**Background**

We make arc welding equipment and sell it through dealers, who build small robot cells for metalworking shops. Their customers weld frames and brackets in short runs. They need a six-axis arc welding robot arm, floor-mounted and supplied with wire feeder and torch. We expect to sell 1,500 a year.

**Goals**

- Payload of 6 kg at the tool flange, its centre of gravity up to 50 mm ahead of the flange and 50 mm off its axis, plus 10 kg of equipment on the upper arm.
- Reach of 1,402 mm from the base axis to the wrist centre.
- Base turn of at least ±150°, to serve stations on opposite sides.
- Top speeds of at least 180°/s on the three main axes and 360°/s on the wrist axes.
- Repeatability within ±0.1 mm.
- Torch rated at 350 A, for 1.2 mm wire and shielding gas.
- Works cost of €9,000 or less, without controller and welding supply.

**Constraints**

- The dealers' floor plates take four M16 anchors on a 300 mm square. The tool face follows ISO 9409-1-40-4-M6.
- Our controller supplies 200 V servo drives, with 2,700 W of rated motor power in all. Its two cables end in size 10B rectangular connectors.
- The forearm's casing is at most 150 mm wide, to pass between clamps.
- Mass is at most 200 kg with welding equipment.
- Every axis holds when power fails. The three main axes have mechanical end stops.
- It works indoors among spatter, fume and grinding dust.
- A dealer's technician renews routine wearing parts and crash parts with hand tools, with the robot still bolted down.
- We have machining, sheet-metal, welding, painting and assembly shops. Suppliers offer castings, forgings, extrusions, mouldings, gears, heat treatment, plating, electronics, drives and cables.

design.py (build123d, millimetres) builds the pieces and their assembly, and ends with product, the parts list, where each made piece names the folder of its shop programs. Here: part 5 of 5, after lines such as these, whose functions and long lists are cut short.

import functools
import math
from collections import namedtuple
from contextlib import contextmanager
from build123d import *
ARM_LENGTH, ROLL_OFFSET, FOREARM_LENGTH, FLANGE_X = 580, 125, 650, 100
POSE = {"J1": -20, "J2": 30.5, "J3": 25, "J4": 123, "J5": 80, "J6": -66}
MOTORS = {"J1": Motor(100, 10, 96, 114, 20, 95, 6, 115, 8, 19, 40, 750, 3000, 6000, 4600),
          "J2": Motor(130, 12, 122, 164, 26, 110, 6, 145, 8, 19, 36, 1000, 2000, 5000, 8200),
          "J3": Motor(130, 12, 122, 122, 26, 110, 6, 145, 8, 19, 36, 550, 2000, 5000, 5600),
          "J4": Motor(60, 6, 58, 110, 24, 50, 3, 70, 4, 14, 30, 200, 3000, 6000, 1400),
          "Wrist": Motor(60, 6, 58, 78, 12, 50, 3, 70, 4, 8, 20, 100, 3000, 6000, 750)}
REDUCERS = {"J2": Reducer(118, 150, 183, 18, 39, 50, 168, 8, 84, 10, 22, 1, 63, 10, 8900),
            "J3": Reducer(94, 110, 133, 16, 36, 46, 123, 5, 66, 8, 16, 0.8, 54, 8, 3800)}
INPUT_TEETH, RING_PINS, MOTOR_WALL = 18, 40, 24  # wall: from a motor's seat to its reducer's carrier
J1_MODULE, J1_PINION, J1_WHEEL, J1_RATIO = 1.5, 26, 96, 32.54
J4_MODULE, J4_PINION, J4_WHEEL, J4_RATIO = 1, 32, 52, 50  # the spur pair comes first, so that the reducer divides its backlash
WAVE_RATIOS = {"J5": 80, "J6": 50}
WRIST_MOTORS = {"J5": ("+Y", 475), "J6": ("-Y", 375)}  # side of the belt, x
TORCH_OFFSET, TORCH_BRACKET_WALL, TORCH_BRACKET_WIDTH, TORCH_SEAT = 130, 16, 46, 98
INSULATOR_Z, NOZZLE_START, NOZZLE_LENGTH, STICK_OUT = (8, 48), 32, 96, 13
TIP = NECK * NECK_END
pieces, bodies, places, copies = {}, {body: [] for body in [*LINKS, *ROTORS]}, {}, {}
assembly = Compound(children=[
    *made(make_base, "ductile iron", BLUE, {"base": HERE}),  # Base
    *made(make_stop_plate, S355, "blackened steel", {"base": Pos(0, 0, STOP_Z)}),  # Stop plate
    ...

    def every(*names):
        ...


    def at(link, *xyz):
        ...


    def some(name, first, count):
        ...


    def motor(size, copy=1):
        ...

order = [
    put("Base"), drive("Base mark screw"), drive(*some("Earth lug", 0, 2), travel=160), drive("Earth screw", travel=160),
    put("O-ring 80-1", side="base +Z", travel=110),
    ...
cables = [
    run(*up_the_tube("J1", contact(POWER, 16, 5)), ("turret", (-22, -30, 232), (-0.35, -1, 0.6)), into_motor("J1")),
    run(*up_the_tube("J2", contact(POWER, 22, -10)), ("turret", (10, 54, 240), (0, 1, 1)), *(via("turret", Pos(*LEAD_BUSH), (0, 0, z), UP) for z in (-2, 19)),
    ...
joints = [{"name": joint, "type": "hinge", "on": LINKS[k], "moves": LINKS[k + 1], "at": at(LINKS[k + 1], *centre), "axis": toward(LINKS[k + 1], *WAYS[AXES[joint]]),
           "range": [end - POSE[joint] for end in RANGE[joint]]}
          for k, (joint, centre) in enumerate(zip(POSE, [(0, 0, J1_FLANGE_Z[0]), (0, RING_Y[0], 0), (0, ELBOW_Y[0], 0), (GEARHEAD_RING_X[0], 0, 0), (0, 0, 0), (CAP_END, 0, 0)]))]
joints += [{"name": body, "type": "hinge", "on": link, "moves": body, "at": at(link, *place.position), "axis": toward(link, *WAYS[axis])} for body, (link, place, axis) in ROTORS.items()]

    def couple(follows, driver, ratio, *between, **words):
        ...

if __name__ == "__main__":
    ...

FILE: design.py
    # Each input gear meshes with both cranks of its reducer, and is listed with the first
    # The J6 belt also runs when J5 bends; its couple leaves that out, and "with" in its drive says it
    couples = [
        couple("J1 wheel", "J1", -J1_RATIO, "J1 reducer input-1", "J1 reducer carrier-1", unit=True),
        couple("J1 motor", "J1 wheel", -J1_WHEEL / J1_PINION, "J1 pinion-1", "Centre wheel-1"),
        *(couple(f"{joint} crank {k}", joint, RING_PINS, f"{joint} reducer crank-{k}", f"{joint} reducer case-1", unit=True) for joint in REDUCERS for k in (1, 2)),
        *(couple(f"{joint} motor", f"{joint} crank 1", -unit.planet / INPUT_TEETH, f"{joint} input gear-1", f"{joint} reducer crank-1") for joint, unit in REDUCERS.items()),
        couple("J4 input", "J4", -J4_RATIO, "Gearhead wave generator-1", "Gearhead flexspline-1", unit=True),
        couple("J4 motor", "J4 input", -J4_WHEEL / J4_PINION, "J4 pinion-1", "Roll wheel-1"),
        couple("J5 input", "J5", -WAVE_RATIOS["J5"], "J5 wave generator-1", "J5 flexspline-1", unit=True),
        {"follows": "J5 motor", "drive": "J5 input", "between": ["Pulley-1", "Pulley-4"], "belt": "J5 belt-1"},
        couple("J6 input", "J6", -WAVE_RATIOS["J6"], "J6 wave generator-1", "J6 flexspline-1", unit=True),
        couple("J6 cross shaft", "J6 input", 1, "Mitre gear-1", "Mitre gear-2"),
        {"follows": "J6 motor", "drive": "J6 cross shaft", "between": ["Pulley-2", "Pulley-3"], "belt": "J6 belt-1"}]

    # Rated motor torques of 2.4, 4.8, 2.6, 0.64 and twice 0.32 N m through 120, 140, 120, 81, 80 and 50, at 80% (J5 and J6 65%), or what the reducer bears if that is less.
    # J4's motor puts 1.04 N m on the roll wheel: its lip seal and the reducer drag an estimated 0.6, and the rating takes 0.33.
    # They hold up to the motors' rated speed (J2 85, J3 100 degrees a second) and fall beyond it; the top speeds take 4200, 4900, 4200, 5690, 5600 and 5170 rpm.
    ratings = {"J1": (230, 680, 210), "J2": (535, 1400, 210), "J3": (245, 610, 210), "J4": (16.5, 50, 420), "J5": (14, 30, 420), "J6": (9, 23, 620)}
    motors = {joint: motor(joint) for joint in POSE if joint in MOTORS} | {joint: motor("Wrist", k) for k, joint in enumerate(WRIST_MOTORS, 1)}
    drives = [{"joint": joint, "by": motors[joint][:2], "rated": rated, "peak": peak, "speed": speed, "brake": True} for joint, (rated, peak, speed) in ratings.items()]
    drives[-1]["with"] = "J5"

    pressed = [("Centre tube-1", "Base-1"), ("Tube seal-1", "Turret-1"), ("Wheel seal-1", "Elbow housing-1"), ("Dowel-1", "Tool flange-1"), ("Neck ring-1", "Torch neck-1"),
               ("Cable sleeve-1", "Spindle-1"), ("Lead bush-1", "Turret-1"), *((stud, "Battery lid-1") for stud in copies["Strap stud"]),
               ("Bearing 6813 outer ring-1", "Turret-1"), ("Bearing 6810 inner ring-1", "Trunnion-1"), *((ring, "Trunnion-1") for ring in copies["Bearing 698 outer ring"]),
               ("Bearing 6007 outer ring-1", "Elbow housing-1"), ("Bearing 6007 inner ring-1", "Roll wheel-1"), ("Earth stud-1", "Connector panel-1"), ("Blanking plug-1", "Elbow housing-1"),
               ("Terminal boot-1", "Terminal screw-1"), ("Cross shaft seal-1", "Trunnion-1"), ("Cable boot-1", "Sensor liner-1"), ("Lead gland-1", "Forearm-1"),
               *((f"{part.title()} dowel-{k}", f"J{k} reducer {part}-1") for part in ("carrier", "case") for k in (1, 2, 3)), *zip(copies["Roll dowel"], every("Elbow housing", "Forearm")),
               *((dowel, f"{host}-1") for k, host in enumerate(("Wrist body", "Tool flange")) for dowel in some("Hub dowel", k, 2)), *((dowel, "Sensor body-1") for dowel in copies["Sensor dowel"])]

    product = {
        "name": "Six-axis arc welding robot, 6 kg, 1402 mm", "yearly": 1500,
        "pieces": pieces, "bodies": bodies,
        "joins": [[*pair, "press"] for pair in pressed] + [["Battery pad-1", "Battery pack-1", "glue"], ["Harness bush-1", "Saddle-4", "clamp"], ["Torch neck-1", "Sensor collar-1", "clamp"]],
        "joints": joints, "couples": couples, "drives": drives,
        "tools": [{"on": "Tool flange-1", "at": at("flange", FLANGE_X, 0, 0), "payload_kg": 6}],
        "carries": [{"on": every("Feeder bracket"), "newtons": 100}],  # the 10 kg that the upper arm may carry
        "cables": cables, "order": order,
        "show": [{"move": {"J1": 5, "J2": 2, "J3": -4, "J4": -6, "J5": 3, "J6": 8}, "seconds": 1.2, "steady": True},
                 {"move": {"J1": 35, "J2": -35, "J3": -92, "J4": -POSE["J4"], "J5": 30, "J6": 0}, "seconds": 1.4},
                 {"move": {"J1": 75, "J2": -8, "J3": -22, "J4": -POSE["J4"], "J5": -25, "J6": 30}, "seconds": 1.2},
                 {"move": {"J1": 60, "J2": -8, "J3": -22, "J4": -POSE["J4"], "J5": -25, "J6": 15}, "seconds": 1.4, "steady": True},
                 {"move": dict.fromkeys(POSE, 0), "seconds": 1.4}],
        "stands": False, "mounted": every("Base"),
        # The robot weighs 160 kg; feeder, brackets and torch add an estimated 8. Watts: the sum of the six motors.
        "spec": {"grams": 168000, "volts": 200, "watts": 2700, "mates": [["Base-1", "holes 300"], ["Tool flange-1", "PCD 40"]],
                 "flows": [{"of": "shielding gas", "bar": 0.5, "in": at("flange", 90, 0, TORCH_OFFSET), "out": at("flange", *(TIP * Pos(6, 0, NOZZLE_LENGTH - 3)).position), "bore": 2}]}}
